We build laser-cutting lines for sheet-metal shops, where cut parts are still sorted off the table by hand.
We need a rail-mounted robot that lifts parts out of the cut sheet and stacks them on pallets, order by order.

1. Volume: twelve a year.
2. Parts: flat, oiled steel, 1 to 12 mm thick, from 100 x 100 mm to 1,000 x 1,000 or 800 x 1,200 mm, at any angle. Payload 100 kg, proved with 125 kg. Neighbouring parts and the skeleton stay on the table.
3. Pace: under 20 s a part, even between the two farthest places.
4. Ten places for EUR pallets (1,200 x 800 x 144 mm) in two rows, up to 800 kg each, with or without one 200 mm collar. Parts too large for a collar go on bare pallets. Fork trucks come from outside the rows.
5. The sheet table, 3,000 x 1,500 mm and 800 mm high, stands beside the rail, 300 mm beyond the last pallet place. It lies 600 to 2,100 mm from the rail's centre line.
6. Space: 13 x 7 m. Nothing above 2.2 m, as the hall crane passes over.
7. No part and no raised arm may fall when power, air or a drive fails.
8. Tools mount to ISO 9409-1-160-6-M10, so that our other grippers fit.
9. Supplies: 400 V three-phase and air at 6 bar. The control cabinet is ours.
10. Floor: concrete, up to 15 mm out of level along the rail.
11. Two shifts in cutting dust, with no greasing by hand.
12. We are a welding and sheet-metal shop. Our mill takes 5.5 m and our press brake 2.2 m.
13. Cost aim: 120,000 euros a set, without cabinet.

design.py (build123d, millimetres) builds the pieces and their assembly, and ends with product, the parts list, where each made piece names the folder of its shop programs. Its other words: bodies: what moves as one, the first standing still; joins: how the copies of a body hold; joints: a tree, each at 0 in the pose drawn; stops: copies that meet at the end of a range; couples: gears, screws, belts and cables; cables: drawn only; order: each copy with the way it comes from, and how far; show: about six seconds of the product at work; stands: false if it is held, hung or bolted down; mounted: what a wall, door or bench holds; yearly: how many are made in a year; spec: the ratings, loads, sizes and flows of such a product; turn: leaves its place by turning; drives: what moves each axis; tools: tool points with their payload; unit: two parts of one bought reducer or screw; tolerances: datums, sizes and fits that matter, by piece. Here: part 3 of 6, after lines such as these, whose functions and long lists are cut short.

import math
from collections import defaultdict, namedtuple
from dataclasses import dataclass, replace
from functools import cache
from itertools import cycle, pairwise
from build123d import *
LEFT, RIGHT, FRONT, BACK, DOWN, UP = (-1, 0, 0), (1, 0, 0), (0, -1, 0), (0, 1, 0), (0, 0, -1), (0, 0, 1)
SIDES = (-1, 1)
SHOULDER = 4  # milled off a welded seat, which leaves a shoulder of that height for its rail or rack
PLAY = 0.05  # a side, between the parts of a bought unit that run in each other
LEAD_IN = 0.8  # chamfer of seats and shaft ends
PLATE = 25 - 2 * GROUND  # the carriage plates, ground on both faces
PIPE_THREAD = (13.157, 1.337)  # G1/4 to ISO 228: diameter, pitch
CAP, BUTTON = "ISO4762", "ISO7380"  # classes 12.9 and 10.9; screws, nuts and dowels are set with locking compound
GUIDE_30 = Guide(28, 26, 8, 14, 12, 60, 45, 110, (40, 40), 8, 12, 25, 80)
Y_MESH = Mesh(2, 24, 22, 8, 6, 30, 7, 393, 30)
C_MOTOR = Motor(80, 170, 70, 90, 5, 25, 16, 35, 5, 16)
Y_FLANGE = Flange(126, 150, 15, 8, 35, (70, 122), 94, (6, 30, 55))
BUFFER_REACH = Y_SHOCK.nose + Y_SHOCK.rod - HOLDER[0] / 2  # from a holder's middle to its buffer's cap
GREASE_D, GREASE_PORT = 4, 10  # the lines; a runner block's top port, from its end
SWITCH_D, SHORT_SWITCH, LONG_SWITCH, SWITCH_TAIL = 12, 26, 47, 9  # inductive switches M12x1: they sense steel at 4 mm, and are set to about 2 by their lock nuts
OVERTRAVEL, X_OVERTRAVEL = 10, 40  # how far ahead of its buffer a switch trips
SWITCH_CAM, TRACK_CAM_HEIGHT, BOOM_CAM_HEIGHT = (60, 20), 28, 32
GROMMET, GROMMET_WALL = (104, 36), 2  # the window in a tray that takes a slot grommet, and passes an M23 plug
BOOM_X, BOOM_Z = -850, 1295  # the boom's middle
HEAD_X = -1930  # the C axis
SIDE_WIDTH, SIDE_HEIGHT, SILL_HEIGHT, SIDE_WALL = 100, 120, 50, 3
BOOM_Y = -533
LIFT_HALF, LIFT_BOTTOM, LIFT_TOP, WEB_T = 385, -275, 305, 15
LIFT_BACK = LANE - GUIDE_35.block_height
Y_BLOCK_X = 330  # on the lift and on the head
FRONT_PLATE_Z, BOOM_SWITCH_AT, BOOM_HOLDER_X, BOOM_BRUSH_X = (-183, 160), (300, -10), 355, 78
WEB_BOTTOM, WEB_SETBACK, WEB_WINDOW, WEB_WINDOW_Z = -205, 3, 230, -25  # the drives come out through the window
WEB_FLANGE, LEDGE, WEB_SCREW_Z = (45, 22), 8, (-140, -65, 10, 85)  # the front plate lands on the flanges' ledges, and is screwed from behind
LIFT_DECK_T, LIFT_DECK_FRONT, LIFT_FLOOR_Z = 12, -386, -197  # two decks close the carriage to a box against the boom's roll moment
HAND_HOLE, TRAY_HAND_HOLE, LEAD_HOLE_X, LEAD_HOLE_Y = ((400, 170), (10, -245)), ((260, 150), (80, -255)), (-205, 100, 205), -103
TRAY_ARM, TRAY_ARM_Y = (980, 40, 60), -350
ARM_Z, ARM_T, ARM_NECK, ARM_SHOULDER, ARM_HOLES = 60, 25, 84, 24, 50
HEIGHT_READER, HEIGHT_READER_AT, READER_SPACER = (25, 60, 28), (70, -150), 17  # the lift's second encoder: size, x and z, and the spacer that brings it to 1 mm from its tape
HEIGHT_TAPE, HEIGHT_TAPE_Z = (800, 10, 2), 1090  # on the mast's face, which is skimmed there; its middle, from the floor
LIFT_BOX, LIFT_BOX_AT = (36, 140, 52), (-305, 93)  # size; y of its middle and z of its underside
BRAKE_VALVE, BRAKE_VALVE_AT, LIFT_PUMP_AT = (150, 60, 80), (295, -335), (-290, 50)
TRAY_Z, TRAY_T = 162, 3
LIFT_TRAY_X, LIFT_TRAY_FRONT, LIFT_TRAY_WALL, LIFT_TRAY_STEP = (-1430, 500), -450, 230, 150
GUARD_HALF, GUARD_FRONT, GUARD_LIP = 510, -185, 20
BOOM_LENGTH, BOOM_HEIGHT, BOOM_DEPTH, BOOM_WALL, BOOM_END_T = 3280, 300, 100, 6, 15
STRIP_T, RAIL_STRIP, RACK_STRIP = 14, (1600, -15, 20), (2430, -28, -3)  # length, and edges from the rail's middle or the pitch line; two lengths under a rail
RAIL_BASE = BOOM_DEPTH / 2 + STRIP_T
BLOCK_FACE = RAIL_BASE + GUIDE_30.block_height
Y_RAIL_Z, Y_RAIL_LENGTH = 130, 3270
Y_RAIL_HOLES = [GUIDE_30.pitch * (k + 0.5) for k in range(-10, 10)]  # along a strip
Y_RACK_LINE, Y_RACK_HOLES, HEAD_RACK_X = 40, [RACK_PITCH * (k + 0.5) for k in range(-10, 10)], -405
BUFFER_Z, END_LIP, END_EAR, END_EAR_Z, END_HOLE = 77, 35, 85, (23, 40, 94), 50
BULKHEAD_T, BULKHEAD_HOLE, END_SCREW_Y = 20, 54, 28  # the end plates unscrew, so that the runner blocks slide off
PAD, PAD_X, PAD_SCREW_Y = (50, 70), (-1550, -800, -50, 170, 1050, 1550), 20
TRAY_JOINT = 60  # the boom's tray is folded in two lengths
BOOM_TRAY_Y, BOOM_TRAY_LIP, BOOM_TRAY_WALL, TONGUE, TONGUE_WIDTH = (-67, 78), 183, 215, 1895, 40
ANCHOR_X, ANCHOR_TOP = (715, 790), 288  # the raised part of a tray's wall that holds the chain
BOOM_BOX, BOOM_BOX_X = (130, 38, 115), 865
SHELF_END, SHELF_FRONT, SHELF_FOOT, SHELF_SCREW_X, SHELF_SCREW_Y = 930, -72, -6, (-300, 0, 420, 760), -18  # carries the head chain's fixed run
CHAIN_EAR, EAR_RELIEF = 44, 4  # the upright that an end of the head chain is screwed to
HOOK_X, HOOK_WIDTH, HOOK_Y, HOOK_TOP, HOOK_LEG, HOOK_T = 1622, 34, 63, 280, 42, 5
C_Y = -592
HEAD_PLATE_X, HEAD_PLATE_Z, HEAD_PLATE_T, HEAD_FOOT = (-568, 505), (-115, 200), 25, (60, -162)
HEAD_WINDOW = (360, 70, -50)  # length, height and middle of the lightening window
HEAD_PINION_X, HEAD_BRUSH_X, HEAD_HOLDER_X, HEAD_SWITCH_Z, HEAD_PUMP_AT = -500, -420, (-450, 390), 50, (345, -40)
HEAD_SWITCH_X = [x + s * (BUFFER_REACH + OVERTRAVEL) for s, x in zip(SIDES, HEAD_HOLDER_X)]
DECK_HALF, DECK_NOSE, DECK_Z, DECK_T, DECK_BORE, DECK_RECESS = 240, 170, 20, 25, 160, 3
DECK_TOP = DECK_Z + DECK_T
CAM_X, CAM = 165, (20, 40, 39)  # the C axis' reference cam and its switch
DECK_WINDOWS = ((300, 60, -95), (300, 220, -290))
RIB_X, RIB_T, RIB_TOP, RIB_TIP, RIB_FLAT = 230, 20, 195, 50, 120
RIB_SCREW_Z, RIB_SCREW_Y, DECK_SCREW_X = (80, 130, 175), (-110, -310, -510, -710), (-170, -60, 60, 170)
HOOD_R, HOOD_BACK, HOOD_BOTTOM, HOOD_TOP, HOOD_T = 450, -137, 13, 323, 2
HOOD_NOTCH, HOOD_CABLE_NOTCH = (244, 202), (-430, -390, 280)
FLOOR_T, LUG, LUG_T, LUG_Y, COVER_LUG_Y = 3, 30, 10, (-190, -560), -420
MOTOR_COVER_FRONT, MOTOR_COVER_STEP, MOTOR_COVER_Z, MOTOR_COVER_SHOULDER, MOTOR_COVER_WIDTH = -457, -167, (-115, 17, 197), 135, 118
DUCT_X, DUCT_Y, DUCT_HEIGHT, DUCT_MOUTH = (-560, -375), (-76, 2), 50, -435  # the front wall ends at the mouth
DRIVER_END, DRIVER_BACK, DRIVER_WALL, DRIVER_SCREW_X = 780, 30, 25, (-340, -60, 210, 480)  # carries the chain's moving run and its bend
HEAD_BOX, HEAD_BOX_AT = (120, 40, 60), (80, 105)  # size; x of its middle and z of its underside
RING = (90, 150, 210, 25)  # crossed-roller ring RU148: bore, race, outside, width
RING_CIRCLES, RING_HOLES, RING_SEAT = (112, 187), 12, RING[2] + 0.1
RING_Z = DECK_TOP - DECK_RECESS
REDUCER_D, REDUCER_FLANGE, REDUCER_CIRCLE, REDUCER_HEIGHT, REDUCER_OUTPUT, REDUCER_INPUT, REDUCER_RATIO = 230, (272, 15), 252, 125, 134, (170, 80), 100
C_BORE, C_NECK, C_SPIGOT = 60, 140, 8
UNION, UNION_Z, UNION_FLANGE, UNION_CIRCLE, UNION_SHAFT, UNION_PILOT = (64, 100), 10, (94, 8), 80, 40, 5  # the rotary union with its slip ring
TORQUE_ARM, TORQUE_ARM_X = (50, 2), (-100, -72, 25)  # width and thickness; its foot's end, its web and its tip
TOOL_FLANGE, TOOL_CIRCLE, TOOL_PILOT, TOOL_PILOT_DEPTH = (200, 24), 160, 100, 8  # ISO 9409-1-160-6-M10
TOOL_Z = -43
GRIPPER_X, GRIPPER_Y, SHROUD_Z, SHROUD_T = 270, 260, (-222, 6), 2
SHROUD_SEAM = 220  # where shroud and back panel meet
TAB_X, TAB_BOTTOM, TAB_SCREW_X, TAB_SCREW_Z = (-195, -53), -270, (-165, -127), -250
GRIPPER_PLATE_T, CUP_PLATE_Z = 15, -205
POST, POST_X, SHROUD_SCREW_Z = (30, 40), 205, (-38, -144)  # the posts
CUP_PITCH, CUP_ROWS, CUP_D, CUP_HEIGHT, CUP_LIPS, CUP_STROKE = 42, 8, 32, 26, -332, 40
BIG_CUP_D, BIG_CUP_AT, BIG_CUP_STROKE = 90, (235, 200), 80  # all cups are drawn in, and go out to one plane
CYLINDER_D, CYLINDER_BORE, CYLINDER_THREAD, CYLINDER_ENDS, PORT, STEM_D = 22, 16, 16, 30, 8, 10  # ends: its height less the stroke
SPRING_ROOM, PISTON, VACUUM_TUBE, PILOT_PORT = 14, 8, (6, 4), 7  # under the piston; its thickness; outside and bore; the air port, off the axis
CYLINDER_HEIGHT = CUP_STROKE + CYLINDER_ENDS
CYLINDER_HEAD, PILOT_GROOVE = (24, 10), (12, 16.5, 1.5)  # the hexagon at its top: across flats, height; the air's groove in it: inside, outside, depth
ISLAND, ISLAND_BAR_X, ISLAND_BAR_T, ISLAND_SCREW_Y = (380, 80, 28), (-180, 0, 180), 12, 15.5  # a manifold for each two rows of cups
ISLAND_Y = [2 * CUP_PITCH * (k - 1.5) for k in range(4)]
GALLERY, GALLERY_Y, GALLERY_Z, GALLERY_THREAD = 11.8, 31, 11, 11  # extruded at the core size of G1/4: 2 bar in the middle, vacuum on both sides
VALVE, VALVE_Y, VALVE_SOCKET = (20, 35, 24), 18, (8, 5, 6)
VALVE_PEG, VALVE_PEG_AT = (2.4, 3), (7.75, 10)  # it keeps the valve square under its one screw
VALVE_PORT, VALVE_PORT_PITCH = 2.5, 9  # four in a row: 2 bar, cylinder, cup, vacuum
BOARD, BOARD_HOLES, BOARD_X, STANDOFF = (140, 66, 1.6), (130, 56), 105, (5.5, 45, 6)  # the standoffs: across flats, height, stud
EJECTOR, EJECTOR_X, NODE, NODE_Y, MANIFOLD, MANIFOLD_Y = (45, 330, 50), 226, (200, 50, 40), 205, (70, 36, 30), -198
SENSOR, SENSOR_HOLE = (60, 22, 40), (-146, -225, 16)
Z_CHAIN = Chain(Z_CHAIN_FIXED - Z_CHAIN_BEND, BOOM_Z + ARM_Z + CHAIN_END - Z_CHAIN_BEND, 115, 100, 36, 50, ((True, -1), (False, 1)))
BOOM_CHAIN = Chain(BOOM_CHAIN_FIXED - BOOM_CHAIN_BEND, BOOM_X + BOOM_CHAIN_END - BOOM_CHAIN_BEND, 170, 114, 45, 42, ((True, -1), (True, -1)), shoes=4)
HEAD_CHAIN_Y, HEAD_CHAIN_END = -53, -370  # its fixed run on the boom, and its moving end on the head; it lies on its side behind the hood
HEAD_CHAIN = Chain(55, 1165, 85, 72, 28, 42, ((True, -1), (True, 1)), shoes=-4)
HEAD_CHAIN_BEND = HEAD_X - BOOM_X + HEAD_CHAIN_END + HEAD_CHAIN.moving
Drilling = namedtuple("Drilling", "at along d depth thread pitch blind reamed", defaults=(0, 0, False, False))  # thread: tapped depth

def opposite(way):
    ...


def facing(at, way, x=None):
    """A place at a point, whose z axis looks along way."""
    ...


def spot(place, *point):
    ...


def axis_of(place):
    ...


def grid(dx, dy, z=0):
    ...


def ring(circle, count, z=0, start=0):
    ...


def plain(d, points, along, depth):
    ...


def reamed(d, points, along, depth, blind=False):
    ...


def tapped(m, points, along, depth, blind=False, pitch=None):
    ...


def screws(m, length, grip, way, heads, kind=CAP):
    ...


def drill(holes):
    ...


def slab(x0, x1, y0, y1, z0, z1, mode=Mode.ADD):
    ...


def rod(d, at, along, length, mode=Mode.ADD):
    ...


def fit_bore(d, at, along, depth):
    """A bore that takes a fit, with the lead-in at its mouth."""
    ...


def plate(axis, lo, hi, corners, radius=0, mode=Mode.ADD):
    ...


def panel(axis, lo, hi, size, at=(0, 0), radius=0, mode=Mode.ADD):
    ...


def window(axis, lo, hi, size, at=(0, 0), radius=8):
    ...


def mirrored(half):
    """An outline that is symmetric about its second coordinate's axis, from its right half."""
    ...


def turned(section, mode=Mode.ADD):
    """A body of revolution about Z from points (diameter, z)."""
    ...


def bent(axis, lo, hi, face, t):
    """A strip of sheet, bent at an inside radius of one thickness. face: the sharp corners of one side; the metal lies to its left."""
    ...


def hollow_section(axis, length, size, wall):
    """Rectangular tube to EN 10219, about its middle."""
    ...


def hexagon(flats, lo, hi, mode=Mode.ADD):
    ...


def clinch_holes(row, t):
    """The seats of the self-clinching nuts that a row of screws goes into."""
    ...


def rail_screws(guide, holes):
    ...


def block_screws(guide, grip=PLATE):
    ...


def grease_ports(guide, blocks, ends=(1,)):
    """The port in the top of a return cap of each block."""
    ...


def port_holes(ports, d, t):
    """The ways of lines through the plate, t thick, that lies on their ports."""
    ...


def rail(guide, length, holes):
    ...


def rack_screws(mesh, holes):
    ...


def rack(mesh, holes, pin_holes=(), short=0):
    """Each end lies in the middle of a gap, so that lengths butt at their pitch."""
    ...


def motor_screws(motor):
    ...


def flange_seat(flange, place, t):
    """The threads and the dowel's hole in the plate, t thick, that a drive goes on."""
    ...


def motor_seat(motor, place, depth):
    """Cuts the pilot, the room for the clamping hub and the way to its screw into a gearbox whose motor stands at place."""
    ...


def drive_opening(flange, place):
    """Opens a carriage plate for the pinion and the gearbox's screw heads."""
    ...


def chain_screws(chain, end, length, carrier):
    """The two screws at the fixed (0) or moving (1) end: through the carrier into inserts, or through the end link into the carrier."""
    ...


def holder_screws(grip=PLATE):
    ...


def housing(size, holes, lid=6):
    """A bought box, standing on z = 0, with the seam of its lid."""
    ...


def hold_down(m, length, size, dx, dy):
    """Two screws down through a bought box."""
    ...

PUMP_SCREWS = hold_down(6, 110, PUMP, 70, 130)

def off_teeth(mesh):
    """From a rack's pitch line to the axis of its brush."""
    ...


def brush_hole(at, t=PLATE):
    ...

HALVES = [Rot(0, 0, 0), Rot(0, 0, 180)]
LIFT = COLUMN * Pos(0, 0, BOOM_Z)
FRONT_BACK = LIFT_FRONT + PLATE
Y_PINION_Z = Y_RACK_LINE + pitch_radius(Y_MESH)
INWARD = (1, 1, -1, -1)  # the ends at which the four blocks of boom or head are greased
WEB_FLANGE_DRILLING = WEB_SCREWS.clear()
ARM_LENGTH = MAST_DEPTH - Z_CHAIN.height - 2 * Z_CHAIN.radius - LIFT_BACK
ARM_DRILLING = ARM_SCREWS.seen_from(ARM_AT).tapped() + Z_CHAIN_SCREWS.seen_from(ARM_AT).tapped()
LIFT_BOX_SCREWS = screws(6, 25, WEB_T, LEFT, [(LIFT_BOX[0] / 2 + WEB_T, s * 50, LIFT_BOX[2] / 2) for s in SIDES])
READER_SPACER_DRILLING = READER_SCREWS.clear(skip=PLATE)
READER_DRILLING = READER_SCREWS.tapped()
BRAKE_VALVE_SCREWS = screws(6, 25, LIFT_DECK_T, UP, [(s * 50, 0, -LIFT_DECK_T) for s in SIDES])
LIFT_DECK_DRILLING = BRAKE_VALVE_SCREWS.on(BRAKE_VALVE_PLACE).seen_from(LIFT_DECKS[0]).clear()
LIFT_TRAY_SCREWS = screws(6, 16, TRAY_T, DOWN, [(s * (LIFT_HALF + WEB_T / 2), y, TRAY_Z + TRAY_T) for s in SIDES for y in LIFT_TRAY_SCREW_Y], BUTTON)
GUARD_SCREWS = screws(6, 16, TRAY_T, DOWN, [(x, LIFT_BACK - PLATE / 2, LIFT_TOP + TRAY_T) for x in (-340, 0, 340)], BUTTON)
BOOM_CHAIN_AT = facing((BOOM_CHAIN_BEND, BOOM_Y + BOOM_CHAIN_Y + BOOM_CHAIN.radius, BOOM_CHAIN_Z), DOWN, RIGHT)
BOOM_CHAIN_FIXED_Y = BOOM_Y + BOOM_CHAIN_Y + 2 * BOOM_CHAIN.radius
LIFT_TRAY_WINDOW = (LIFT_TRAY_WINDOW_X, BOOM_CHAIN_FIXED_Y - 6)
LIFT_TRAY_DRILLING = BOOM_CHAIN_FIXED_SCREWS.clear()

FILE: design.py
@cache
def make_web_flange():
    (width, t), (ledge, top) = WEB_FLANGE, FRONT_PLATE_Z
    with BuildPart() as flange:
        slab(-width / 2, width / 2, FRONT_BACK, FRONT_BACK + t, WEB_BOTTOM, top)
        slab(-width / 2, width / 2, FRONT_BACK - LEDGE, FRONT_BACK, WEB_BOTTOM, ledge)
        drill(WEB_FLANGE_DRILLING)
    return flange.part


@cache
def make_lift_deck():
    with BuildPart() as deck:
        slab(-LIFT_HALF, LIFT_HALF, LIFT_DECK_FRONT, LIFT_BACK - PLATE, 0, LIFT_DECK_T)
        chamfer(deck.edges().filter_by(Axis.Z).group_by(Axis.Y)[-1], 12)  # room for the corner seams
        window("Z", 0, LIFT_DECK_T, *HAND_HOLE, 40)
        window("Z", 0, LIFT_DECK_T, (GROMMET[0] + 4, GROMMET[1] + 8), LIFT_TRAY_WINDOW)
        drill(plain(16, [(x, LEAD_HOLE_Y, 0) for x in LEAD_HOLE_X], UP, LIFT_DECK_T) + LIFT_DECK_DRILLING)
    return deck.part


@cache
def make_tray_arm():
    with BuildPart() as arm:
        hollow_section("X", TRAY_ARM[0], TRAY_ARM[1:], SIDE_WALL)
    return arm.part


@cache
def make_chain_arm():
    neck, head, shoulder = ARM_NECK / 2, Z_CHAIN.width / 2 + 2, ARM_LENGTH - ARM_SHOULDER
    with BuildPart() as arm:
        plate("Z", -ARM_T / 2, ARM_T / 2, mirrored([(neck, 0), (neck, shoulder - 10), (head, shoulder), (head, ARM_LENGTH)]), 2)
        drill(ARM_DRILLING)
    return arm.part


@cache
def make_height_tape():
    with BuildPart() as tape:
        panel("Z", 0, HEIGHT_TAPE[2], HEIGHT_TAPE[:2])
    return tape.part


@cache
def make_reader_spacer():
    with BuildPart() as spacer:
        panel("Z", 0, READER_SPACER, HEIGHT_READER[:2])
        drill(READER_SPACER_DRILLING)
    return spacer.part


@cache
def make_height_reader():
    """It stands on its spacer, and reads the tape on the mast."""
    with BuildPart() as reader:
        panel("Z", READER_SPACER, READER_SPACER + HEIGHT_READER[2], HEIGHT_READER[:2], radius=2)
        drill(READER_DRILLING)
    return reader.part


@cache
def make_lift_tray():
    (left, right), back = LIFT_TRAY_X, BOOM_CHAIN_FIXED_Y + BOOM_CHAIN.height / 2 + TRAY_T
    with BuildPart() as tray:
        bent("X", left, right, [(LIFT_TRAY_FRONT, TRAY_Z), (back, TRAY_Z), (back, ANCHOR_TOP)], TRAY_T)
        slab(left, LIFT_TRAY_STEP, back - TRAY_T, back, LIFT_TRAY_WALL, ANCHOR_TOP, Mode.SUBTRACT)
        window("Z", TRAY_Z, TRAY_Z + TRAY_T, GROMMET, LIFT_TRAY_WINDOW)
        window("Z", TRAY_Z, TRAY_Z + TRAY_T, *TRAY_HAND_HOLE, 40)
        drill(LIFT_TRAY_SCREWS.clear() + LIFT_TRAY_DRILLING)
    return tray.part


@cache
def make_chain_guard():
    top = LIFT_TOP + TRAY_T
    with BuildPart() as guard:
        bent("X", -GUARD_HALF, GUARD_HALF, [(LIFT_BACK, top), (GUARD_FRONT, top), (GUARD_FRONT, top - GUARD_LIP)], TRAY_T)
        drill(GUARD_SCREWS.clear())
    return guard.part


@cache
def make_lift_box():
    return housing(LIFT_BOX, LIFT_BOX_SCREWS.tapped())


@cache
def make_brake_valve():
    return housing(BRAKE_VALVE, BRAKE_VALVE_SCREWS.tapped())


# ================================================================ boom

BOOM = LIFT * Pos(BOOM_X, BOOM_Y, 0)
Y_RAILS = [facing((0, s * RAIL_BASE, k * Y_RAIL_Z), (0, s, 0), (s * k, 0, 0)) for s in SIDES for k in SIDES]  # their +y looks at the boom's middle
Y_RACKS = [facing((x, s * (RAIL_BASE + Y_MESH.size), Y_RACK_LINE), (0, -s, 0), (s, 0, 0)) for s, x in zip(SIDES, (HEAD_RACK_X, 0))]
RAIL_STRIPS, UNDER_RACK = [Pos(s * RAIL_STRIP[0] / 2, 0, 0) for s in SIDES], Pos(0, 0, Y_MESH.size) * Rot(0, 180, 0)
Y_RAIL_SCREWS = [at.position.X + x for at in RAIL_STRIPS for x in Y_RAIL_HOLES]
RAIL_STRIP_DRILLING = rail_screws(GUIDE_30, Y_RAIL_HOLES).tapped(STRIP_T)
RACK_STRIP_DRILLING = rack_screws(Y_MESH, Y_RACK_HOLES).seen_from(UNDER_RACK).tapped(STRIP_T)
RAIL_LANE, RACK_LANE = (RAIL_STRIP[1], GUIDE_30.width / 2), (-Y_MESH.line, RACK_STRIP[2])
BOOM_ENDS = [Rot(0, turn, 0) * Pos(BOOM_LENGTH / 2, 0, 0) for turn in (180, 0)]
BOOM_END_SCREWS = screws(10, 35, BOOM_END_T, LEFT, [(BOOM_END_T, i * END_SCREW_Y, j * BUFFER_Z) for i in SIDES for j in SIDES], BUTTON)
BOOM_END_DRILLING = BOOM_END_SCREWS.clear()
BULKHEAD_DRILLING = BOOM_END_SCREWS.tapped(BULKHEAD_T)
BOOM_STROKE = BOOM_LENGTH / 2 - BOOM_HOLDER_X - BUFFER_REACH  # each way from the middle
BOOM_CAM_X = BOOM_STROKE + BOOM_SWITCH_AT[0] - OVERTRAVEL + SWITCH_CAM[0] / 2
BOOM_CAMS = [facing((s * BOOM_CAM_X, BOOM_DEPTH / 2, BOOM_SWITCH_AT[1]), BACK, RIGHT) for s in SIDES]
PAD_T = TRAY_Z - BOOM_HEIGHT / 2
PADS = [Pos(x, 0, BOOM_HEIGHT / 2) for x in PAD_X]
BOOM_TRAY_SCREWS = screws(6, 12, TRAY_T, DOWN, [(0, PAD_SCREW_Y, PAD_T + TRAY_T)], BUTTON)
PAD_DRILLING = BOOM_TRAY_SCREWS.tapped(PAD_T)
BOOM_CHAIN_SCREWS = chain_screws(BOOM_CHAIN, 1, 16, TRAY_T).on(LIFT * BOOM_CHAIN_AT).seen_from(BOOM)
SHELF_Z, SHELF_WEB = HEAD_PLATE_Z[1] + TRAY_T, HEAD_CHAIN_Y + HEAD_CHAIN.height / 2  # level with the head's chain driver
HEAD_CHAIN_Z = SHELF_Z - HEAD_CHAIN.shoes + HEAD_CHAIN.width / 2
HEAD_CHAIN_TOP = HEAD_CHAIN_Z + HEAD_CHAIN.width / 2 + 4
HEAD_CHAIN_AT = facing((HEAD_CHAIN_BEND, HEAD_CHAIN_Y - HEAD_CHAIN.radius, HEAD_CHAIN_Z), UP, LEFT)
HEAD_CHAIN_FIXED_SCREWS = chain_screws(HEAD_CHAIN, 0, 16, TRAY_T).on(HEAD_CHAIN_AT)
SHELF_SCREWS = screws(5, 12, TRAY_T, DOWN, [(x, SHELF_SCREW_Y, TRAY_Z + 2 * TRAY_T) for x in SHELF_SCREW_X], BUTTON)
BOOM_TRAY_NUTS = [SHELF_SCREWS.only(slice(2))]
BOOM_TRAY_DRILLING = clinch_holes(*BOOM_TRAY_NUTS, TRAY_T)
BOOM_BOX_PLACE = Pos(BOOM_BOX_X, BOOM_TRAY_Y[1] - 2 * TRAY_T - BOOM_BOX[1] / 2, TRAY_Z + TRAY_T)
BOOM_BOX_SCREWS = hold_down(5, 120, BOOM_BOX, 110, 20)

HOOK_AT = Pos(HOOK_X, HOOK_Y, TRAY_Z + TRAY_T)
HOOK_SCREWS = screws(5, 12, HOOK_T, DOWN, [(s * 8, -HOOK_LEG + 12, HOOK_T) for s in SIDES], BUTTON)
ANCHOR_TRAY_SCREWS = [BOOM_BOX_SCREWS.on(BOOM_BOX_PLACE), HOOK_SCREWS.on(HOOK_AT), SHELF_SCREWS.only(slice(2, None))]
ANCHOR_TRAY_DRILLING = BOOM_CHAIN_SCREWS.clear() + [h for row in ANCHOR_TRAY_SCREWS for h in clinch_holes(row, TRAY_T)]


@cache
def make_boom_tube():
    with BuildPart() as tube:
        hollow_section("X", BOOM_LENGTH, (BOOM_DEPTH, BOOM_HEIGHT), BOOM_WALL)
    return tube.part


def seat_strip(strip, lane, holes):
    """Along x, its seat at z = 0, with a shoulder beside the lane."""
    length, *edges = strip
    with BuildPart() as part:
        slab(-length / 2, length / 2, *edges, -STRIP_T, SHOULDER)
        slab(-length / 2, length / 2, *lane, 0, SHOULDER, Mode.SUBTRACT)
        drill(holes)
    return part.part


@cache
def make_rail_strip():
    return seat_strip(RAIL_STRIP, RAIL_LANE, RAIL_STRIP_DRILLING)


@cache
def make_rack_strip():
    return seat_strip(RACK_STRIP, RACK_LANE, RACK_STRIP_DRILLING)


@cache
def make_boom_bulkhead():
    with BuildPart() as bulkhead:
        panel("X", -BULKHEAD_T, 0, (BOOM_DEPTH - 2 * BOOM_WALL, BOOM_HEIGHT - 2 * BOOM_WALL), radius=2 * BOOM_WALL)
        rod(BULKHEAD_HOLE, (0, 0, 0), LEFT, BULKHEAD_T, Mode.SUBTRACT)
        drill(BULKHEAD_DRILLING)
    return bulkhead.part


@cache
def make_boom_end_plate():
    """Its ears meet the buffers of lift and head."""
    lip, top, web, (root, low, high) = RAIL_BASE + GUIDE_30.height + 4, BOOM_HEIGHT / 2, BOOM_DEPTH / 2 + 4, END_EAR_Z
    half = [(lip, -top), (lip, END_LIP - top), (web, END_LIP - top), (web, root), (END_EAR, low), (END_EAR, high), (web, high), (web, top - END_LIP), (lip, top - END_LIP), (lip, top)]
    with BuildPart() as end:
        plate("X", 0, BOOM_END_T, mirrored(half), 5)
        rod(END_HOLE, (0, 0, 0), RIGHT, BOOM_END_T, Mode.SUBTRACT)
        drill(BOOM_END_DRILLING)
    return end.part


@cache
def make_end_grommet():
    with BuildPart() as grommet:
        turned([(36, -3), (END_HOLE + 2, -3), (END_HOLE + 2, 0), (END_HOLE, 0), (END_HOLE, BOOM_END_T), (68, BOOM_END_T), (62, BOOM_END_T + 8), (42, BOOM_END_T + 8), (36, BOOM_END_T)])
    return grommet.part


@cache
def make_tray_pad():
    with BuildPart() as pad:
        panel("Z", 0, PAD_T, PAD, radius=4)
        drill(PAD_DRILLING)
    return pad.part


@cache
def make_boom_tray():
    front, back = BOOM_TRAY_Y
    with BuildPart() as tray:
        bent("X", -BOOM_LENGTH / 2, TRAY_JOINT, [(front, BOOM_TRAY_LIP), (front, TRAY_Z), (back - 2 * TRAY_T, TRAY_Z)], TRAY_T)
        drill(BOOM_TRAY_SCREWS.on(*PADS[:3]).clear() + BOOM_TRAY_DRILLING)
    return tray.part


@cache
def make_anchor_tray():
    (front, back), half, bend = BOOM_TRAY_Y, BOOM_LENGTH / 2, 2 * TRAY_T
    with BuildPart() as tray:
        bent("X", TRAY_JOINT + 0.5, TONGUE, [(front, BOOM_TRAY_LIP), (front, TRAY_Z), (front + TONGUE_WIDTH, TRAY_Z)], TRAY_T)
        slab(TRAY_JOINT + 0.5, half, front + bend, back - bend, TRAY_Z, TRAY_Z + TRAY_T)
        bent("X", ANCHOR_X[0], half, [(0, TRAY_Z), (back, TRAY_Z), (back, ANCHOR_TOP)], TRAY_T)
        slab(ANCHOR_X[1], half, back - TRAY_T, back, BOOM_TRAY_WALL, ANCHOR_TOP, Mode.SUBTRACT)
        drill(BOOM_TRAY_SCREWS.on(*PADS[3:]).clear() + ANCHOR_TRAY_DRILLING)
    return tray.part


@cache
def make_chain_shelf():
    """The head chain's fixed run glides on it; at its near end the web rises to hold that run's end."""
    start, floor, back = HEAD_CHAIN_BEND - HEAD_CHAIN.fixed, TRAY_Z + TRAY_T, SHELF_WEB + TRAY_T
    ear = start + CHAIN_EAR
    with BuildPart() as shelf:
        bent("X", start, SHELF_END, [(SHELF_WEB, SHELF_Z - 3 * TRAY_T), (SHELF_WEB, floor), (SHELF_FOOT, floor)], TRAY_T)
        bent("X", ear + EAR_RELIEF, SHELF_END, [(back, SHELF_Z - 4 * TRAY_T), (back, SHELF_Z), (SHELF_FRONT, SHELF_Z)], TRAY_T)
        slab(start, ear, SHELF_WEB, back, SHELF_Z - 4 * TRAY_T, HEAD_CHAIN_TOP)
        drill(SHELF_SCREWS.clear() + HEAD_CHAIN_FIXED_SCREWS.clear())
    return shelf.part


@cache
def make_tray_hook():
    rise = HOOK_TOP - TRAY_Z - TRAY_T - HOOK_T
    with BuildPart() as hook:
        bent("X", -HOOK_WIDTH / 2, HOOK_WIDTH / 2, [(-HOOK_LEG, 0), (0, 0), (0, rise), (HOOK_LEG, rise)], HOOK_T)
        drill(HOOK_SCREWS.clear())
    return hook.part


@cache
def make_y_rail():
    return rail(GUIDE_30, Y_RAIL_LENGTH, Y_RAIL_SCREWS)


@cache
def make_y_rack():
    return rack(Y_MESH, Y_RACK_HOLES)


@cache
def make_boom_box():
    return housing(BOOM_BOX, BOOM_BOX_SCREWS.clear())


# ================================================================ head

HEAD = BOOM * Pos(HEAD_X - BOOM_X, -BLOCK_FACE, 0)
C_AXIS = Pos(0, C_Y, 0)
HEAD_BLOCKS = [facing((s * Y_BLOCK_X, GUIDE_30.block_height, k * Y_RAIL_Z), FRONT, RIGHT) for s in SIDES for k in SIDES]
HEAD_DRIVE = facing((HEAD_PINION_X, -HEAD_PLATE_T - Y_FLANGE.thickness, Y_PINION_Z), BACK, LEFT)
HEAD_HOLDERS = [facing((x, 0, s * BUFFER_Z), BACK, (s, 0, 0)) for s, x in zip(SIDES, HEAD_HOLDER_X)]
HEAD_PORTS, HEAD_BRUSH = grease_ports(GUIDE_30, HEAD_BLOCKS, INWARD), facing((HEAD_BRUSH_X, 0, Y_RACK_LINE + off_teeth(Y_MESH)), BACK)
HEAD_PUMP = facing((HEAD_PUMP_AT[0], -HEAD_PLATE_T, HEAD_PUMP_AT[1]), FRONT, DOWN)
HEAD_SWITCHES = [facing((x, LONG_SWITCH - HEAD_PLATE_T, s * HEAD_SWITCH_Z), FRONT) for s, x in zip(SIDES, HEAD_SWITCH_X)]
RIB_END_SCREWS = screws(10, 45, HEAD_PLATE_T, FRONT, [(0, 0, z) for z in RIB_SCREW_Z])
RIB_FOOT_SCREWS = screws(8, 40, DECK_T, UP, [(0, y, DECK_Z) for y in RIB_SCREW_Y])
RIBS = [Pos(s * RIB_X, 0, 0) for s in SIDES]
RIB_DRILLING = RIB_END_SCREWS.tapped() + RIB_FOOT_SCREWS.tapped()
DECK_SCREWS = screws(10, 45, HEAD_PLATE_T, FRONT, [(x, 0, DECK_Z + DECK_T / 2) for x in DECK_SCREW_X])
RING_SCREWS = screws(8, 35, RING[3] - 9, DOWN, ring(RING_CIRCLES[1], RING_HOLES, RING[3] - 9))
C_SWITCH = C_AXIS * Pos(CAM_X, 0, DECK_TOP - LONG_SWITCH)
RING_AT = C_AXIS * Pos(0, 0, RING_Z)
REDUCER_AT = C_AXIS * Pos(0, 0, DECK_TOP)
REDUCER_SCREWS = screws(8, 35, REDUCER_FLANGE[1], DOWN, ring(REDUCER_CIRCLE, 6, REDUCER_FLANGE[1]))
C_MOTOR_AT = facing((0, *REDUCER_INPUT), FRONT, RIGHT)
C_INPUT_LENGTH = REDUCER_INPUT[0] - REDUCER_OUTPUT / 2 - 1
OUTPUT_SEAT = 30  # of the reducer's output, under the screw heads
OUTPUT_SCREWS = screws(8, 70, OUTPUT_SEAT + RING[3], DOWN, ring(RING_CIRCLES[0], RING_HOLES, RING[3] + OUTPUT_SEAT, 15))
ON_REDUCER = Pos(0, 0, REDUCER_HEIGHT)
UNION_AT, UNION_TOP = REDUCER_AT * ON_REDUCER, UNION_Z + UNION[1]
UNION_SCREWS = screws(5, 16, UNION_FLANGE[1], DOWN, ring(UNION_CIRCLE, 4, UNION_FLANGE[1]))
ARM_FOOT_SCREWS = screws(5, 10, TORQUE_ARM[1], DOWN, [(TORQUE_ARM_X[0] + 12, s * 15, TORQUE_ARM[1]) for s in SIDES], BUTTON)
ARM_TIP_SCREWS = screws(5, 10, TORQUE_ARM[1], DOWN, [(s * 15, 0, UNION_TOP + TORQUE_ARM[1]) for s in SIDES], BUTTON)
FLOOR_Z = DECK_Z - FLOOR_T
FLOOR_SCREWS = screws(6, 16, FLOOR_T, UP, [(s * 190, y, FLOOR_Z) for s in SIDES for y in (-200, -460, -720)], BUTTON)
LUGS = [Pos(s * (HOOD_R - HOOD_T - LUG / 2), y, DECK_Z) for s in SIDES for y in LUG_Y]
LUG_SCREWS = screws(6, 12, FLOOR_T, UP, [(0, 0, -FLOOR_T)], BUTTON)
LUG_DRILLING = LUG_SCREWS.tapped(LUG_T)
COVER_LUG = Pos(-HOOD_R - LUG / 2, COVER_LUG_Y, MOTOR_COVER_Z[2] - HOOD_T - LUG_T)
COVER_LUG_SCREW = screws(6, 12, HOOD_T, DOWN, [(0, 0, LUG_T + HOOD_T)], BUTTON).on(COVER_LUG)
DUCT_WINDOW = (HEAD_PINION_X + 5, -45)  # down to the head motor
MOTOR_COVER_SCREWS = screws(5, 12, HOOD_T, RIGHT, [(HEAD_PLATE_X[0] - HOOD_T, -HEAD_PLATE_T / 2, z) for z in (-100, -20, 120)], BUTTON)
DUCT_SCREWS = screws(5, 12, TRAY_T, DOWN, [(x, -15, SHELF_Z) for x in (-430, -390)], BUTTON)
DRIVER_SCREWS = screws(5, 12, TRAY_T, DOWN, [(x, -HEAD_PLATE_T / 2, SHELF_Z) for x in DRIVER_SCREW_X], BUTTON)
HEAD_CHAIN_SCREWS = chain_screws(HEAD_CHAIN, 1, 16, TRAY_T).on(BOOM * HEAD_CHAIN_AT).seen_from(HEAD)
HEAD_BOX_PLACE = Pos(HEAD_BOX_AT[0], -HEAD_PLATE_T - HEAD_BOX[1] / 2, HEAD_BOX_AT[1])
HEAD_BOX_SCREWS = screws(5, 50, HEAD_BOX[1], BACK, [(s * 48, -HEAD_BOX[1] / 2, 25) for s in SIDES])
HEAD_PLATE_DRILLING = [
    *block_screws(GUIDE_30, HEAD_PLATE_T).on(*HEAD_BLOCKS).clear(),
    *flange_seat(Y_FLANGE, HEAD_DRIVE, HEAD_PLATE_T),
    *holder_screws(HEAD_PLATE_T).on(*HEAD_HOLDERS).clear(),
    *PUMP_SCREWS.on(HEAD_PUMP).tapped(HEAD_PLATE_T),
    *port_holes(HEAD_PORTS, GREASE_D, HEAD_PLATE_T),
    *brush_hole(HEAD_BRUSH, HEAD_PLATE_T),
    *RIB_END_SCREWS.on(*RIBS).clear(),
    *DECK_SCREWS.clear(),
    *HEAD_BOX_SCREWS.on(HEAD_BOX_PLACE).tapped(HEAD_PLATE_T),
    *tapped(SWITCH_D, [(x, -HEAD_PLATE_T, s * HEAD_SWITCH_Z) for s, x in zip(SIDES, HEAD_SWITCH_X)], BACK, HEAD_PLATE_T, pitch=1),
    *(h for row in (MOTOR_COVER_SCREWS, DUCT_SCREWS, DRIVER_SCREWS) for h in row.tapped()),
]
DECK_DRILLING = [
    *RIB_FOOT_SCREWS.on(*RIBS).clear(),
    *RING_SCREWS.on(RING_AT).tapped(DECK_T - DECK_RECESS),
    *REDUCER_SCREWS.on(REDUCER_AT).tapped(DECK_T),
    *FLOOR_SCREWS.tapped(DECK_T),
    *DECK_SCREWS.tapped(),
    *tapped(SWITCH_D, [(CAM_X, C_Y, DECK_TOP)], DOWN, DECK_T, pitch=1),
]
REDUCER_DRILLING = motor_screws(C_MOTOR).on(C_MOTOR_AT).tapped() + ARM_FOOT_SCREWS.on(ON_REDUCER).tapped()
REDUCER_OUTPUT_DRILLING = UNION_SCREWS.on(ON_REDUCER).tapped()


@cache
def make_head_plate():
    (left, right), (bottom, top), (foot, sole) = HEAD_PLATE_X, HEAD_PLATE_Z, HEAD_FOOT
    feet = [(s * Y_BLOCK_X + u, v) for s in SIDES for u, v in ((-foot, bottom), (-foot, sole), (foot, sole), (foot, bottom))]
    with BuildPart() as part:
        plate("Y", -HEAD_PLATE_T, 0, [(left, bottom), *feet, (right, bottom), (right, top), (left, top)], 10)
        drive_opening(Y_FLANGE, HEAD_DRIVE)
        window("Y", -HEAD_PLATE_T, 0, HEAD_WINDOW[:2], (0, HEAD_WINDOW[2]), 20)
        drill(HEAD_PLATE_DRILLING)
    return part.part


@cache
def make_arm_rib():
    root, tip = -HEAD_PLATE_T, C_Y - DECK_NOSE + 20
    with BuildPart() as rib:
        plate("X", -RIB_T / 2, RIB_T / 2, [(tip, DECK_TOP), (root, DECK_TOP), (root, RIB_TOP), (root - RIB_FLAT, RIB_TOP), (tip, DECK_TOP + RIB_TIP)])
        drill(RIB_DRILLING)
    return rib.part


@cache
def make_arm_deck():
    with BuildPart() as deck:
        slab(-DECK_HALF, DECK_HALF, C_Y - DECK_NOSE, -HEAD_PLATE_T, DECK_Z, DECK_TOP)
        fillet(deck.edges().filter_by(Axis.Z).group_by(Axis.Y)[0], 15)
        for width, length, y in DECK_WINDOWS:
            window("Z", DECK_Z, DECK_TOP, (width, length), (0, y), 20)
        rod(DECK_BORE, (0, C_Y, DECK_Z), UP, DECK_T, Mode.SUBTRACT)
        fit_bore(RING_SEAT, (0, C_Y, DECK_TOP), DOWN, DECK_RECESS)
        drill(DECK_DRILLING)
    return deck.part


def hood_plan(z, radius, back):
    """The half-round nose with its straight sides."""
    with BuildSketch(Plane.XY.offset(z)) as plan:
        with BuildLine():
            Polyline((radius, C_Y), (radius, back), (-radius, back), (-radius, C_Y))
            ThreePointArc((-radius, C_Y), (0, C_Y - radius), (radius, C_Y))
        make_face()
    return plan.sketch


@cache
def make_hood_wall():
    height = HOOD_TOP - HOOD_T - HOOD_BOTTOM
    with BuildPart() as wall:
        extrude(hood_plan(HOOD_BOTTOM, HOOD_R, HOOD_BACK), height, dir=UP)
        extrude(hood_plan(HOOD_BOTTOM, HOOD_R - HOOD_T, HOOD_BACK + 1), height, dir=UP, mode=Mode.SUBTRACT)
    return wall.part


@cache
def make_hood_lid():
    with BuildPart() as lid:
        extrude(hood_plan(HOOD_TOP - HOOD_T, HOOD_R, HOOD_BACK), HOOD_T, dir=UP)
    return lid.part


@cache
def make_hood_back():
    half, top, (arm, arm_top), (left, right, cable_top) = HOOD_R - HOOD_T, HOOD_TOP - HOOD_T, HOOD_NOTCH, HOOD_CABLE_NOTCH
    with BuildPart() as back:
        slab(-half, half, HOOD_BACK - HOOD_T, HOOD_BACK, HOOD_BOTTOM, top)
        window("Y", HOOD_BACK - HOOD_T, HOOD_BACK, (2 * arm, 2 * arm_top), radius=5)
        window("Y", HOOD_BACK - HOOD_T, HOOD_BACK, (right - left, 2 * cable_top), ((left + right) / 2, 0))
    return back.part


@cache
def make_hood_lug():
    with BuildPart() as lug:
        panel("Z", 0, LUG_T, (LUG, LUG), radius=2)
        drill(LUG_DRILLING)
    return lug.part


@cache
def make_hood_floor():
    with BuildPart() as floor:
        extrude(hood_plan(FLOOR_Z, HOOD_R - HOOD_T - 1, HOOD_BACK - HOOD_T - 1), FLOOR_T, dir=UP)
        rod(DECK_BORE, (0, C_Y, FLOOR_Z), UP, FLOOR_T, Mode.SUBTRACT)
        rod(SWITCH_D + 4, (CAM_X, C_Y, FLOOR_Z), UP, FLOOR_T, Mode.SUBTRACT)
        drill(FLOOR_SCREWS.clear() + LUG_SCREWS.on(*LUGS).clear() + RIB_FOOT_SCREWS.only(slice(1, None)).on(*RIBS).clear(16, -FLOOR_T, FLOOR_T))
    return floor.part


@cache
def make_motor_cover():
    x, t, bend = HEAD_PLATE_X[0] - HOOD_T, HOOD_T, 2 * HOOD_T
    (bottom, waist, top), front, step, edge = MOTOR_COVER_Z, MOTOR_COVER_FRONT, MOTOR_COVER_STEP, x + MOTOR_COVER_WIDTH
    side = [(front + bend, waist), (step + bend, waist), (step + bend, bottom), (0, bottom), (0, MOTOR_COVER_SHOULDER), (HOOD_BACK, MOTOR_COVER_SHOULDER), (HOOD_BACK, top - bend), (front + bend, top - bend)]
    with BuildPart() as cover:
        plate("X", x, x + t, side)
        bent("Y", front + bend, HOOD_BACK, [(edge, top), (x, top), (x, waist)], t)
        bent("Z", waist, top - bend, [(x, step), (x, front), (edge, front)], t)
        bent("Z", bottom, waist - 6, [(x, 0), (x, step), (edge, step)], t)
        drill(MOTOR_COVER_SCREWS.clear() + COVER_LUG_SCREW.clear())
    return cover.part


@cache
def make_cable_duct():
    (left, right), (front, back), z = DUCT_X, DUCT_Y, HEAD_PLATE_Z[1]
    with BuildPart() as duct:
        bent("X", left, DUCT_MOUTH, [(front, z + DUCT_HEIGHT), (front, z), (back - 3 * TRAY_T, z)], TRAY_T)
        bent("X", left, right, [(front + 3 * TRAY_T, z), (back, z), (back, z + DUCT_HEIGHT)], TRAY_T)
        window("Z", z, z + TRAY_T, GROMMET, DUCT_WINDOW)
        drill(DUCT_SCREWS.clear())
    return duct.part


@cache
def make_chain_driver():
    """A tray for the head chain's moving run and its bend; its wall holds that run's end."""
    z, front = HEAD_PLATE_Z[1], BLOCK_FACE + HEAD_CHAIN_Y - 2 * HEAD_CHAIN.radius - HEAD_CHAIN.height / 2 - TRAY_T
    with BuildPart() as driver:
        bent("X", HEAD_CHAIN_END, DRIVER_END, [(front, HEAD_CHAIN_TOP), (front, z), (DRIVER_BACK, z)], TRAY_T)
        slab(HEAD_CHAIN_END + CHAIN_EAR, DRIVER_END, front, front + TRAY_T, z + DRIVER_WALL, HEAD_CHAIN_TOP, Mode.SUBTRACT)
        drill(DRIVER_SCREWS.clear() + HEAD_CHAIN_SCREWS.clear())
    return driver.part


@cache
def make_head_box():
    return housing(HEAD_BOX, HEAD_BOX_SCREWS.clear())


def race(play):
    """The V of the crossed rollers, from the bottom of the ring to its top."""
    d, h = RING[1] + 2 * play, RING[3]
    return [(d, 0), (d, h / 2 - 5), (d + 10, h / 2), (d, h / 2 + 5), (d, h)]


@cache
def make_bearing_outer_ring():
    with BuildPart() as outer:
        turned([*race(PLAY), (RING[2], RING[3]), (RING[2], 0)])
        drill(RING_SCREWS.sunk(14, 9))
    return outer.part


@cache
def make_bearing_inner_ring():
    with BuildPart() as inner:
        turned([*race(0), (RING[0], RING[3]), (RING[0], 0)])
        drill(OUTPUT_SCREWS.clear())
    return inner.part


def reducer_output_section(play=0):
    """From the deck's top; the collar is the cycloid stage's carrier."""
    d, foot = REDUCER_OUTPUT + 2 * play, RING[3] - DECK_RECESS
    return [(d, foot), (d, foot + 8 - play), (d + 50, foot + 8 - play), (d + 50, foot + 36 + play), (d, foot + 36 + play), (d, REDUCER_HEIGHT)]


@cache
def make_reducer_case():
    (flange, t), (reach, z), room = REDUCER_FLANGE, REDUCER_INPUT, RING[3] - DECK_RECESS + 2
    with BuildPart() as case:
        turned([(RING[2] + 2 * PLAY, 0), (flange, 0), (flange, t), (REDUCER_D, t), (REDUCER_D, REDUCER_HEIGHT - 10), (REDUCER_D - 20, REDUCER_HEIGHT), (0, REDUCER_HEIGHT), (0, room), (RING[2] + 2 * PLAY, room)])
        panel("Y", 0, reach, (C_MOTOR.size + 2, C_MOTOR.size + 2), (0, z), 5)
        turned([*reducer_output_section(PLAY), (0, REDUCER_HEIGHT), (0, room - 2)], Mode.SUBTRACT)
        motor_seat(C_MOTOR, C_MOTOR_AT, C_INPUT_LENGTH + 8)
        drill(REDUCER_SCREWS.clear() + REDUCER_DRILLING)
    return case.part


@cache
def make_reducer_output():
    with BuildPart() as output:
        turned([*reducer_output_section(), (C_BORE, REDUCER_HEIGHT), (C_BORE, RING[3] - DECK_RECESS)])
        drill(OUTPUT_SCREWS.on(Pos(0, 0, -DECK_RECESS)).sunk(14, REDUCER_HEIGHT) + REDUCER_OUTPUT_DRILLING)
    return output.part


@cache
def make_union_rotor():
    """It turns with the reducer's output; hose and cable leave its pilot, and don't twist."""
    with BuildPart() as rotor:
        rod(C_BORE - 2 * PLAY, (0, 0, 0), DOWN, UNION_PILOT)
        chamfer(rotor.edges().filter_by(GeomType.CIRCLE).sort_by(Axis.Z)[0], LEAD_IN)
        rod(UNION_FLANGE[0], (0, 0, 0), UP, UNION_FLANGE[1])
        rod(UNION_SHAFT, (0, 0, 0), UP, UNION_TOP - 20)
        rod(UNION_SHAFT + 10, (0, 0, UNION_Z + 10), UP, 12)  # its bearing
        drill(UNION_SCREWS.clear())
    return rotor.part


@cache
def make_union_stator():
    with BuildPart() as stator:
        rod(UNION[0], (0, 0, UNION_Z), UP, UNION[1])
        rod(UNION_SHAFT + 2 * PLAY, (0, 0, 0), UP, UNION_TOP - 20 + PLAY, Mode.SUBTRACT)
        rod(UNION_SHAFT + 10 + 2 * PLAY, (0, 0, UNION_Z + 10 - PLAY), UP, 12 + 2 * PLAY, Mode.SUBTRACT)
        drill(ARM_TIP_SCREWS.tapped())
    return stator.part


@cache
def make_torque_arm():
    """Thin, so that it keeps the union's case from turning and lets it follow its rotor."""
    (width, t), (foot, web, tip) = TORQUE_ARM, TORQUE_ARM_X
    with BuildPart() as arm:
        bent("Y", -width / 2, width / 2, [(foot, 0), (web, 0), (web, UNION_TOP), (tip, UNION_TOP)], t)
        drill(ARM_FOOT_SCREWS.clear() + ARM_TIP_SCREWS.clear())
    return arm.part


# ================================================================ gripper

GRIPPER = HEAD * C_AXIS * Pos(0, 0, TOOL_Z)
C_FLANGE_HEIGHT = RING_Z - TOOL_Z
C_FLANGE_SECTION = [  # (diameter, z), from the tool face up the outside and down the bore
    (TOOL_PILOT + 1, 0), (TOOL_FLANGE[0] - 2, 0), (TOOL_FLANGE[0], 1), (TOOL_FLANGE[0], TOOL_FLANGE[1] - 1), (TOOL_FLANGE[0] - 2, TOOL_FLANGE[1]),
    (C_NECK + 6, TOOL_FLANGE[1]), (C_NECK, TOOL_FLANGE[1] + 3), (C_NECK, C_FLANGE_HEIGHT - 1), (C_NECK - 2, C_FLANGE_HEIGHT),
    (RING[0] - 0.02, C_FLANGE_HEIGHT), (RING[0] - 0.02, C_FLANGE_HEIGHT + C_SPIGOT - 1), (RING[0] - 2, C_FLANGE_HEIGHT + C_SPIGOT),
    (C_BORE + 2, C_FLANGE_HEIGHT + C_SPIGOT), (C_BORE, C_FLANGE_HEIGHT + C_SPIGOT - 1), (C_BORE, TOOL_PILOT_DEPTH), (TOOL_PILOT, TOOL_PILOT_DEPTH), (TOOL_PILOT, 0.5),
]
PILOT_RING, PILOT_CHAMFER = (TOOL_PILOT - 0.1, 70, 20), 1  # outside, bore, height
PILOT_SEAT, TOP_PLATE_BORE = PILOT_RING[2] - TOOL_PILOT_DEPTH + 0.5, 80
TOOL_SCREWS = screws(10, 30, GRIPPER_PLATE_T, UP, ring(TOOL_CIRCLE, 6, -GRIPPER_PLATE_T))
TOOL_DOWEL = ring(TOOL_CIRCLE, 1, 0, 30)
C_FLANGE_DRILLING = OUTPUT_SCREWS.on(Pos(0, 0, C_FLANGE_HEIGHT)).tapped() + TOOL_SCREWS.tapped(TOOL_FLANGE[1]) + reamed(10, TOOL_DOWEL, UP, 12, True)
POST_Y = GRIPPER_Y - SHROUD_T - POST[1] / 2
POSTS = [half * Pos(s * POST_X, -POST_Y, 0) for half in HALVES for s in SIDES]
POST_TOP_SCREWS = screws(8, 35, GRIPPER_PLATE_T, DOWN, [(0, 0, 0)])
POST_FOOT_SCREWS = screws(8, 35, GRIPPER_PLATE_T, UP, [(0, 0, CUP_PLATE_Z - GRIPPER_PLATE_T)])
SHROUD_SCREWS = screws(5, 10, SHROUD_T, BACK, [(0, -POST[1] / 2 - SHROUD_T, z) for z in SHROUD_SCREW_Z], BUTTON)
POST_DRILLING = POST_TOP_SCREWS.tapped() + POST_FOOT_SCREWS.tapped() + SHROUD_SCREWS.tapped()
CUP_LINES = [CUP_PITCH * (k - (CUP_ROWS - 1) / 2) for k in range(CUP_ROWS)]
CUPS = [Pos(x, y, CUP_PLATE_Z) for y in CUP_LINES for x in CUP_LINES]
BIG_CUPS = [Pos(s * BIG_CUP_AT[0], BIG_CUP_AT[1], CUP_PLATE_Z) * half for s, half in zip(SIDES, HALVES)]
CUP_NECK = CUP_LIPS + CUP_HEIGHT - CUP_PLATE_Z  # the top of a small cup, from the cup plate's top
ISLAND_BARS = [Pos(x, 0, CUP_PLATE_Z) for x in ISLAND_BAR_X]
ISLAND_BAR_LENGTH = CUP_ROWS * CUP_PITCH
ISLAND_BAR_SCREWS = screws(6, 30, GRIPPER_PLATE_T, UP, [(0, y, -GRIPPER_PLATE_T) for y in ISLAND_Y])
ISLANDS = [Pos(0, y, CUP_PLATE_Z + CYLINDER_HEIGHT) for y in ISLAND_Y]
ISLAND_SCREWS = screws(5, 40, ISLAND[2], DOWN, [(x, s * ISLAND_SCREW_Y, ISLAND[2]) for x in ISLAND_BAR_X for s in SIDES])  # they press the manifold onto the cylinders' heads
ISLAND_BAR_DRILLING = ISLAND_BAR_SCREWS.tapped() + ISLAND_SCREWS.only(slice(2)).on(*ISLANDS).seen_from(ISLAND_BARS[0]).tapped()
VALVES = [half * Pos(x, VALVE_Y, ISLAND[2]) for half in HALVES for x in CUP_LINES]
VALVE_SCREWS = screws(3, 30, VALVE[2], DOWN, [(0, 0, VALVE[2])])
VALVE_PORTS = [(0, VALVE_PORT_PITCH * (k - 1.5), 0) for k in range(4)]
VALVE_PLUG = (0, VALVE[1] / 2 - VALVE_SOCKET[1])
FEED_HOLES = [Drilling(spot(at, *port), DOWN, VALVE_PORT, ISLAND[2] - GALLERY_Z - 2, blind=True) for at in VALVES for port in VALVE_PORTS[::3]]  # from the galleries
OUTLET_HOLES = plain(VALVE_PORT, [spot(at, *port) for at in VALVES for port in VALVE_PORTS[1:3]], DOWN, ISLAND[2])  # to the cylinder's groove, and to its tube
PEG_HOLES = [Drilling(spot(at, *VALVE_PEG_AT, 0), DOWN, VALVE_PORT, VALVE_PEG[1] + 1, blind=True) for at in VALVES]
GASKET_X = [s * CUP_ROWS * CUP_PITCH / 4 for s in SIDES]  # between the bars
MOUTHS = {(s, k): facing((s * ISLAND[0] / 2, k * GALLERY_Y, GALLERY_Z), (s, 0, 0), UP) for s in SIDES for k in (-1, 0, 1)}  # by end and gallery
GALLERIES = [(k * GALLERY_Y, GALLERY_Z) for k in (-1, 0, 1)]
MOUTH_THREADS = [h for at in MOUTHS.values() for h in tapped(PIPE_THREAD[0], [spot(at, 0, 0, 0)], opposite(axis_of(at)), GALLERY_THREAD, True, PIPE_THREAD[1])]
# each ejector feeds the two manifolds of its half; the 2 bar enter the inner one at that end, and pass to the outer one at the other
VACUUM_INLETS = [half * at * MOUTHS[-1, k] for half in HALVES for at in ISLANDS[:2] for k in SIDES]
AIR_INLETS = [half * ISLANDS[1] * MOUTHS[-1, 0] for half in HALVES]
AIR_LINKS = [[half * at * MOUTHS[1, 0] for at in ISLANDS[:2]] for half in HALVES]
FITTINGS = [*VACUUM_INLETS, *AIR_INLETS, *(at for link in AIR_LINKS for at in link)]
BLANKS = [half * at * MOUTHS[1, k] for half in HALVES for at in ISLANDS[:2] for k in SIDES] + [half * ISLANDS[0] * MOUTHS[-1, 0] for half in HALVES]
BOARD_AT = Pos(BOARD_X, 0, ISLAND[2] + STANDOFF[1])
BOARD_SCREWS = screws(3, 8, BOARD[2], DOWN, grid(*BOARD_HOLES, BOARD[2]))
STANDOFFS = [Pos(BOARD_X + x, y, ISLAND[2]) for x, y, _ in grid(*BOARD_HOLES)]
STANDOFF_THREAD = tapped(3, [(0, 0, STANDOFF[1])], DOWN, 8, True)
ISLAND_THREADS = VALVE_SCREWS.on(*VALVES).tapped() + tapped(3, [spot(at, 0, 0, 0) for at in STANDOFFS], DOWN, STANDOFF[2] + 1, True)
EJECTORS = [Pos(s * EJECTOR_X, 0, CUP_PLATE_Z) for s in SIDES]
EJECTOR_SCREWS = hold_down(5, 60, EJECTOR, 0, 170)
NODE_AT, MANIFOLD_AT = Pos(0, NODE_Y, CUP_PLATE_Z), Pos(0, MANIFOLD_Y, CUP_PLATE_Z)
NODE_SCREWS, MANIFOLD_SCREWS = hold_down(5, 50, NODE, 180, 0), hold_down(5, 40, MANIFOLD, 50, 16)
SENSOR_AT = Pos(sum(TAB_SCREW_X) / 2, SHROUD_T + SENSOR[1] / 2 - GRIPPER_Y, TAB_SCREW_Z - SENSOR[2] / 2)
SENSOR_SCREWS = screws(4, 10, SHROUD_T, BACK, [(x, -GRIPPER_Y, TAB_SCREW_Z) for x in TAB_SCREW_X], BUTTON)
SENSOR_DRILLING = SENSOR_SCREWS.seen_from(SENSOR_AT).tapped()
GRIPPER_PLATE = (2 * (GRIPPER_X - SHROUD_T), 2 * (GRIPPER_Y - SHROUD_T))
CAM_AT = Pos(CAM_X, 0, 0)
CAM_SCREWS = screws(6, 25, GRIPPER_PLATE_T, UP, [(0, s * CAM[1] / 4, -GRIPPER_PLATE_T) for s in SIDES])
CAM_DRILLING = CAM_SCREWS.tapped()
TOP_PLATE_DRILLING = TOOL_SCREWS.clear() + CAM_SCREWS.on(CAM_AT).clear() + POST_TOP_SCREWS.on(*POSTS).clear() + reamed(10, TOOL_DOWEL, DOWN, 10, True)

CUP_PLATE_DRILLING = [
    *tapped(CYLINDER_THREAD, [spot(at, 0, 0, 0) for at in CUPS + BIG_CUPS], DOWN, GRIPPER_PLATE_T, pitch=1.5),
    *POST_FOOT_SCREWS.on(*POSTS).clear(),
    *ISLAND_BAR_SCREWS.on(*ISLAND_BARS).clear(),
    *(h for row in (EJECTOR_SCREWS.on(*EJECTORS), NODE_SCREWS.on(NODE_AT), MANIFOLD_SCREWS.on(MANIFOLD_AT)) for h in row.tapped(GRIPPER_PLATE_T)),
    *plain(SENSOR_HOLE[2], [(*SENSOR_HOLE[:2], CUP_PLATE_Z)], DOWN, GRIPPER_PLATE_T),
]


@cache
def make_c_flange():
    with BuildPart() as flange:
        turned(C_FLANGE_SECTION)
        drill(C_FLANGE_DRILLING)
    return flange.part


@cache
def make_pilot_ring():
    outside, bore, height = PILOT_RING
    with BuildPart() as pilot:
        turned([(bore, 0), (outside, 0), (outside, height), (bore, height)])
        chamfer(pilot.edges().filter_by(GeomType.CIRCLE), PILOT_CHAMFER)
    return pilot.part


@cache
def make_gripper_top_plate():
    with BuildPart() as top:
        panel("Z", -GRIPPER_PLATE_T, 0, GRIPPER_PLATE, radius=6)
        fit_bore(TOOL_PILOT, (0, 0, 0), DOWN, PILOT_SEAT)
        rod(TOP_PLATE_BORE, (0, 0, 0), DOWN, GRIPPER_PLATE_T, Mode.SUBTRACT)
        drill(TOP_PLATE_DRILLING)
    return top.part


@cache
def make_turn_cam():
    with BuildPart() as cam:
        panel("Z", 0, CAM[2], CAM[:2])
        drill(CAM_DRILLING)
    return cam.part


@cache
def make_cup_plate():
    with BuildPart() as part:
        panel("Z", CUP_PLATE_Z - GRIPPER_PLATE_T, CUP_PLATE_Z, GRIPPER_PLATE, radius=6)
        drill(CUP_PLATE_DRILLING)
    return part.part


@cache
def make_gripper_post():
    with BuildPart() as post:
        panel("Z", CUP_PLATE_Z, -GRIPPER_PLATE_T, POST)
        drill(POST_DRILLING)
    return post.part


@cache
def make_island_bar():
    with BuildPart() as bar:
        panel("Z", 0, CYLINDER_HEIGHT, (ISLAND_BAR_T, ISLAND_BAR_LENGTH))
        drill(ISLAND_BAR_DRILLING)
    return bar.part


@cache
def make_gripper_shroud():
    x, y = GRIPPER_X, GRIPPER_Y
    with BuildPart() as shroud:
        bent("Z", *SHROUD_Z, [(-x, SHROUD_SEAM), (-x, -y), (x, -y), (x, SHROUD_SEAM)], SHROUD_T)
        panel("Y", -y, SHROUD_T - y, (TAB_X[1] - TAB_X[0], -TAB_BOTTOM), (sum(TAB_X) / 2, TAB_BOTTOM / 2), 4)
        drill(SHROUD_SCREWS.on(*POSTS[:2]).clear() + SENSOR_SCREWS.clear())
    return shroud.part


@cache
def make_gripper_back_panel():
    x, y, seam = GRIPPER_X, GRIPPER_Y, SHROUD_SEAM + 0.5
    with BuildPart() as back:
        bent("Z", *SHROUD_Z, [(x, seam), (x, y), (-x, y), (-x, seam)], SHROUD_T)
        drill(SHROUD_SCREWS.on(*POSTS[2:]).clear())
    return back.part


def cup_neck(stroke):
    return CUP_NECK + stroke - CUP_STROKE


@cache
def make_lifting_cylinder(stroke, hosed=False):
    """Air at 2 bar sends the stem out against a spring. Vacuum reaches the cup through the fixed tube, and doesn't act on the piston.
    Its top bears on a manifold's gasket, or has two stubs for hoses."""
    h, top, guide, (tube, bore) = stroke + CYLINDER_ENDS, SPRING_ROOM + PISTON + stroke, STEM_D + 2 * PLAY, VACUUM_TUBE
    with BuildPart() as cylinder:
        turned([(0, -GRIPPER_PLATE_T), (CYLINDER_THREAD, -GRIPPER_PLATE_T), (CYLINDER_THREAD, 0), (CYLINDER_D, 0), (CYLINDER_D, h), (0, h)])
        hexagon(CYLINDER_HEAD[0], h - CYLINDER_HEAD[1], h)
        if hosed:
            rod(PORT, (0, 0, h), UP, PORT)
            rod(5, (PILOT_PORT, 0, h), UP, PORT)
        else:
            inner, outer, depth = PILOT_GROOVE
            turned([(inner, h), (inner, h - depth), (outer, h - depth), (outer, h)], Mode.SUBTRACT)
        rooms = [(guide, -GRIPPER_PLATE_T), (guide, 2), (CYLINDER_BORE - 2, 2), (CYLINDER_BORE - 2, SPRING_ROOM), (CYLINDER_BORE, SPRING_ROOM), (CYLINDER_BORE, top)]
        turned([(0, -GRIPPER_PLATE_T), *rooms, (tube, top), (tube, 2), (bore, 2), (bore, h + PORT), (0, h + PORT)], Mode.SUBTRACT)
        rod(1.5, (PILOT_PORT, 0, top), UP, h + PORT - top, Mode.SUBTRACT)
        rod(1.5, (guide / 2, 0, 4), RIGHT, CYLINDER_D, Mode.SUBTRACT)  # vents the spring's room
    return cylinder.part
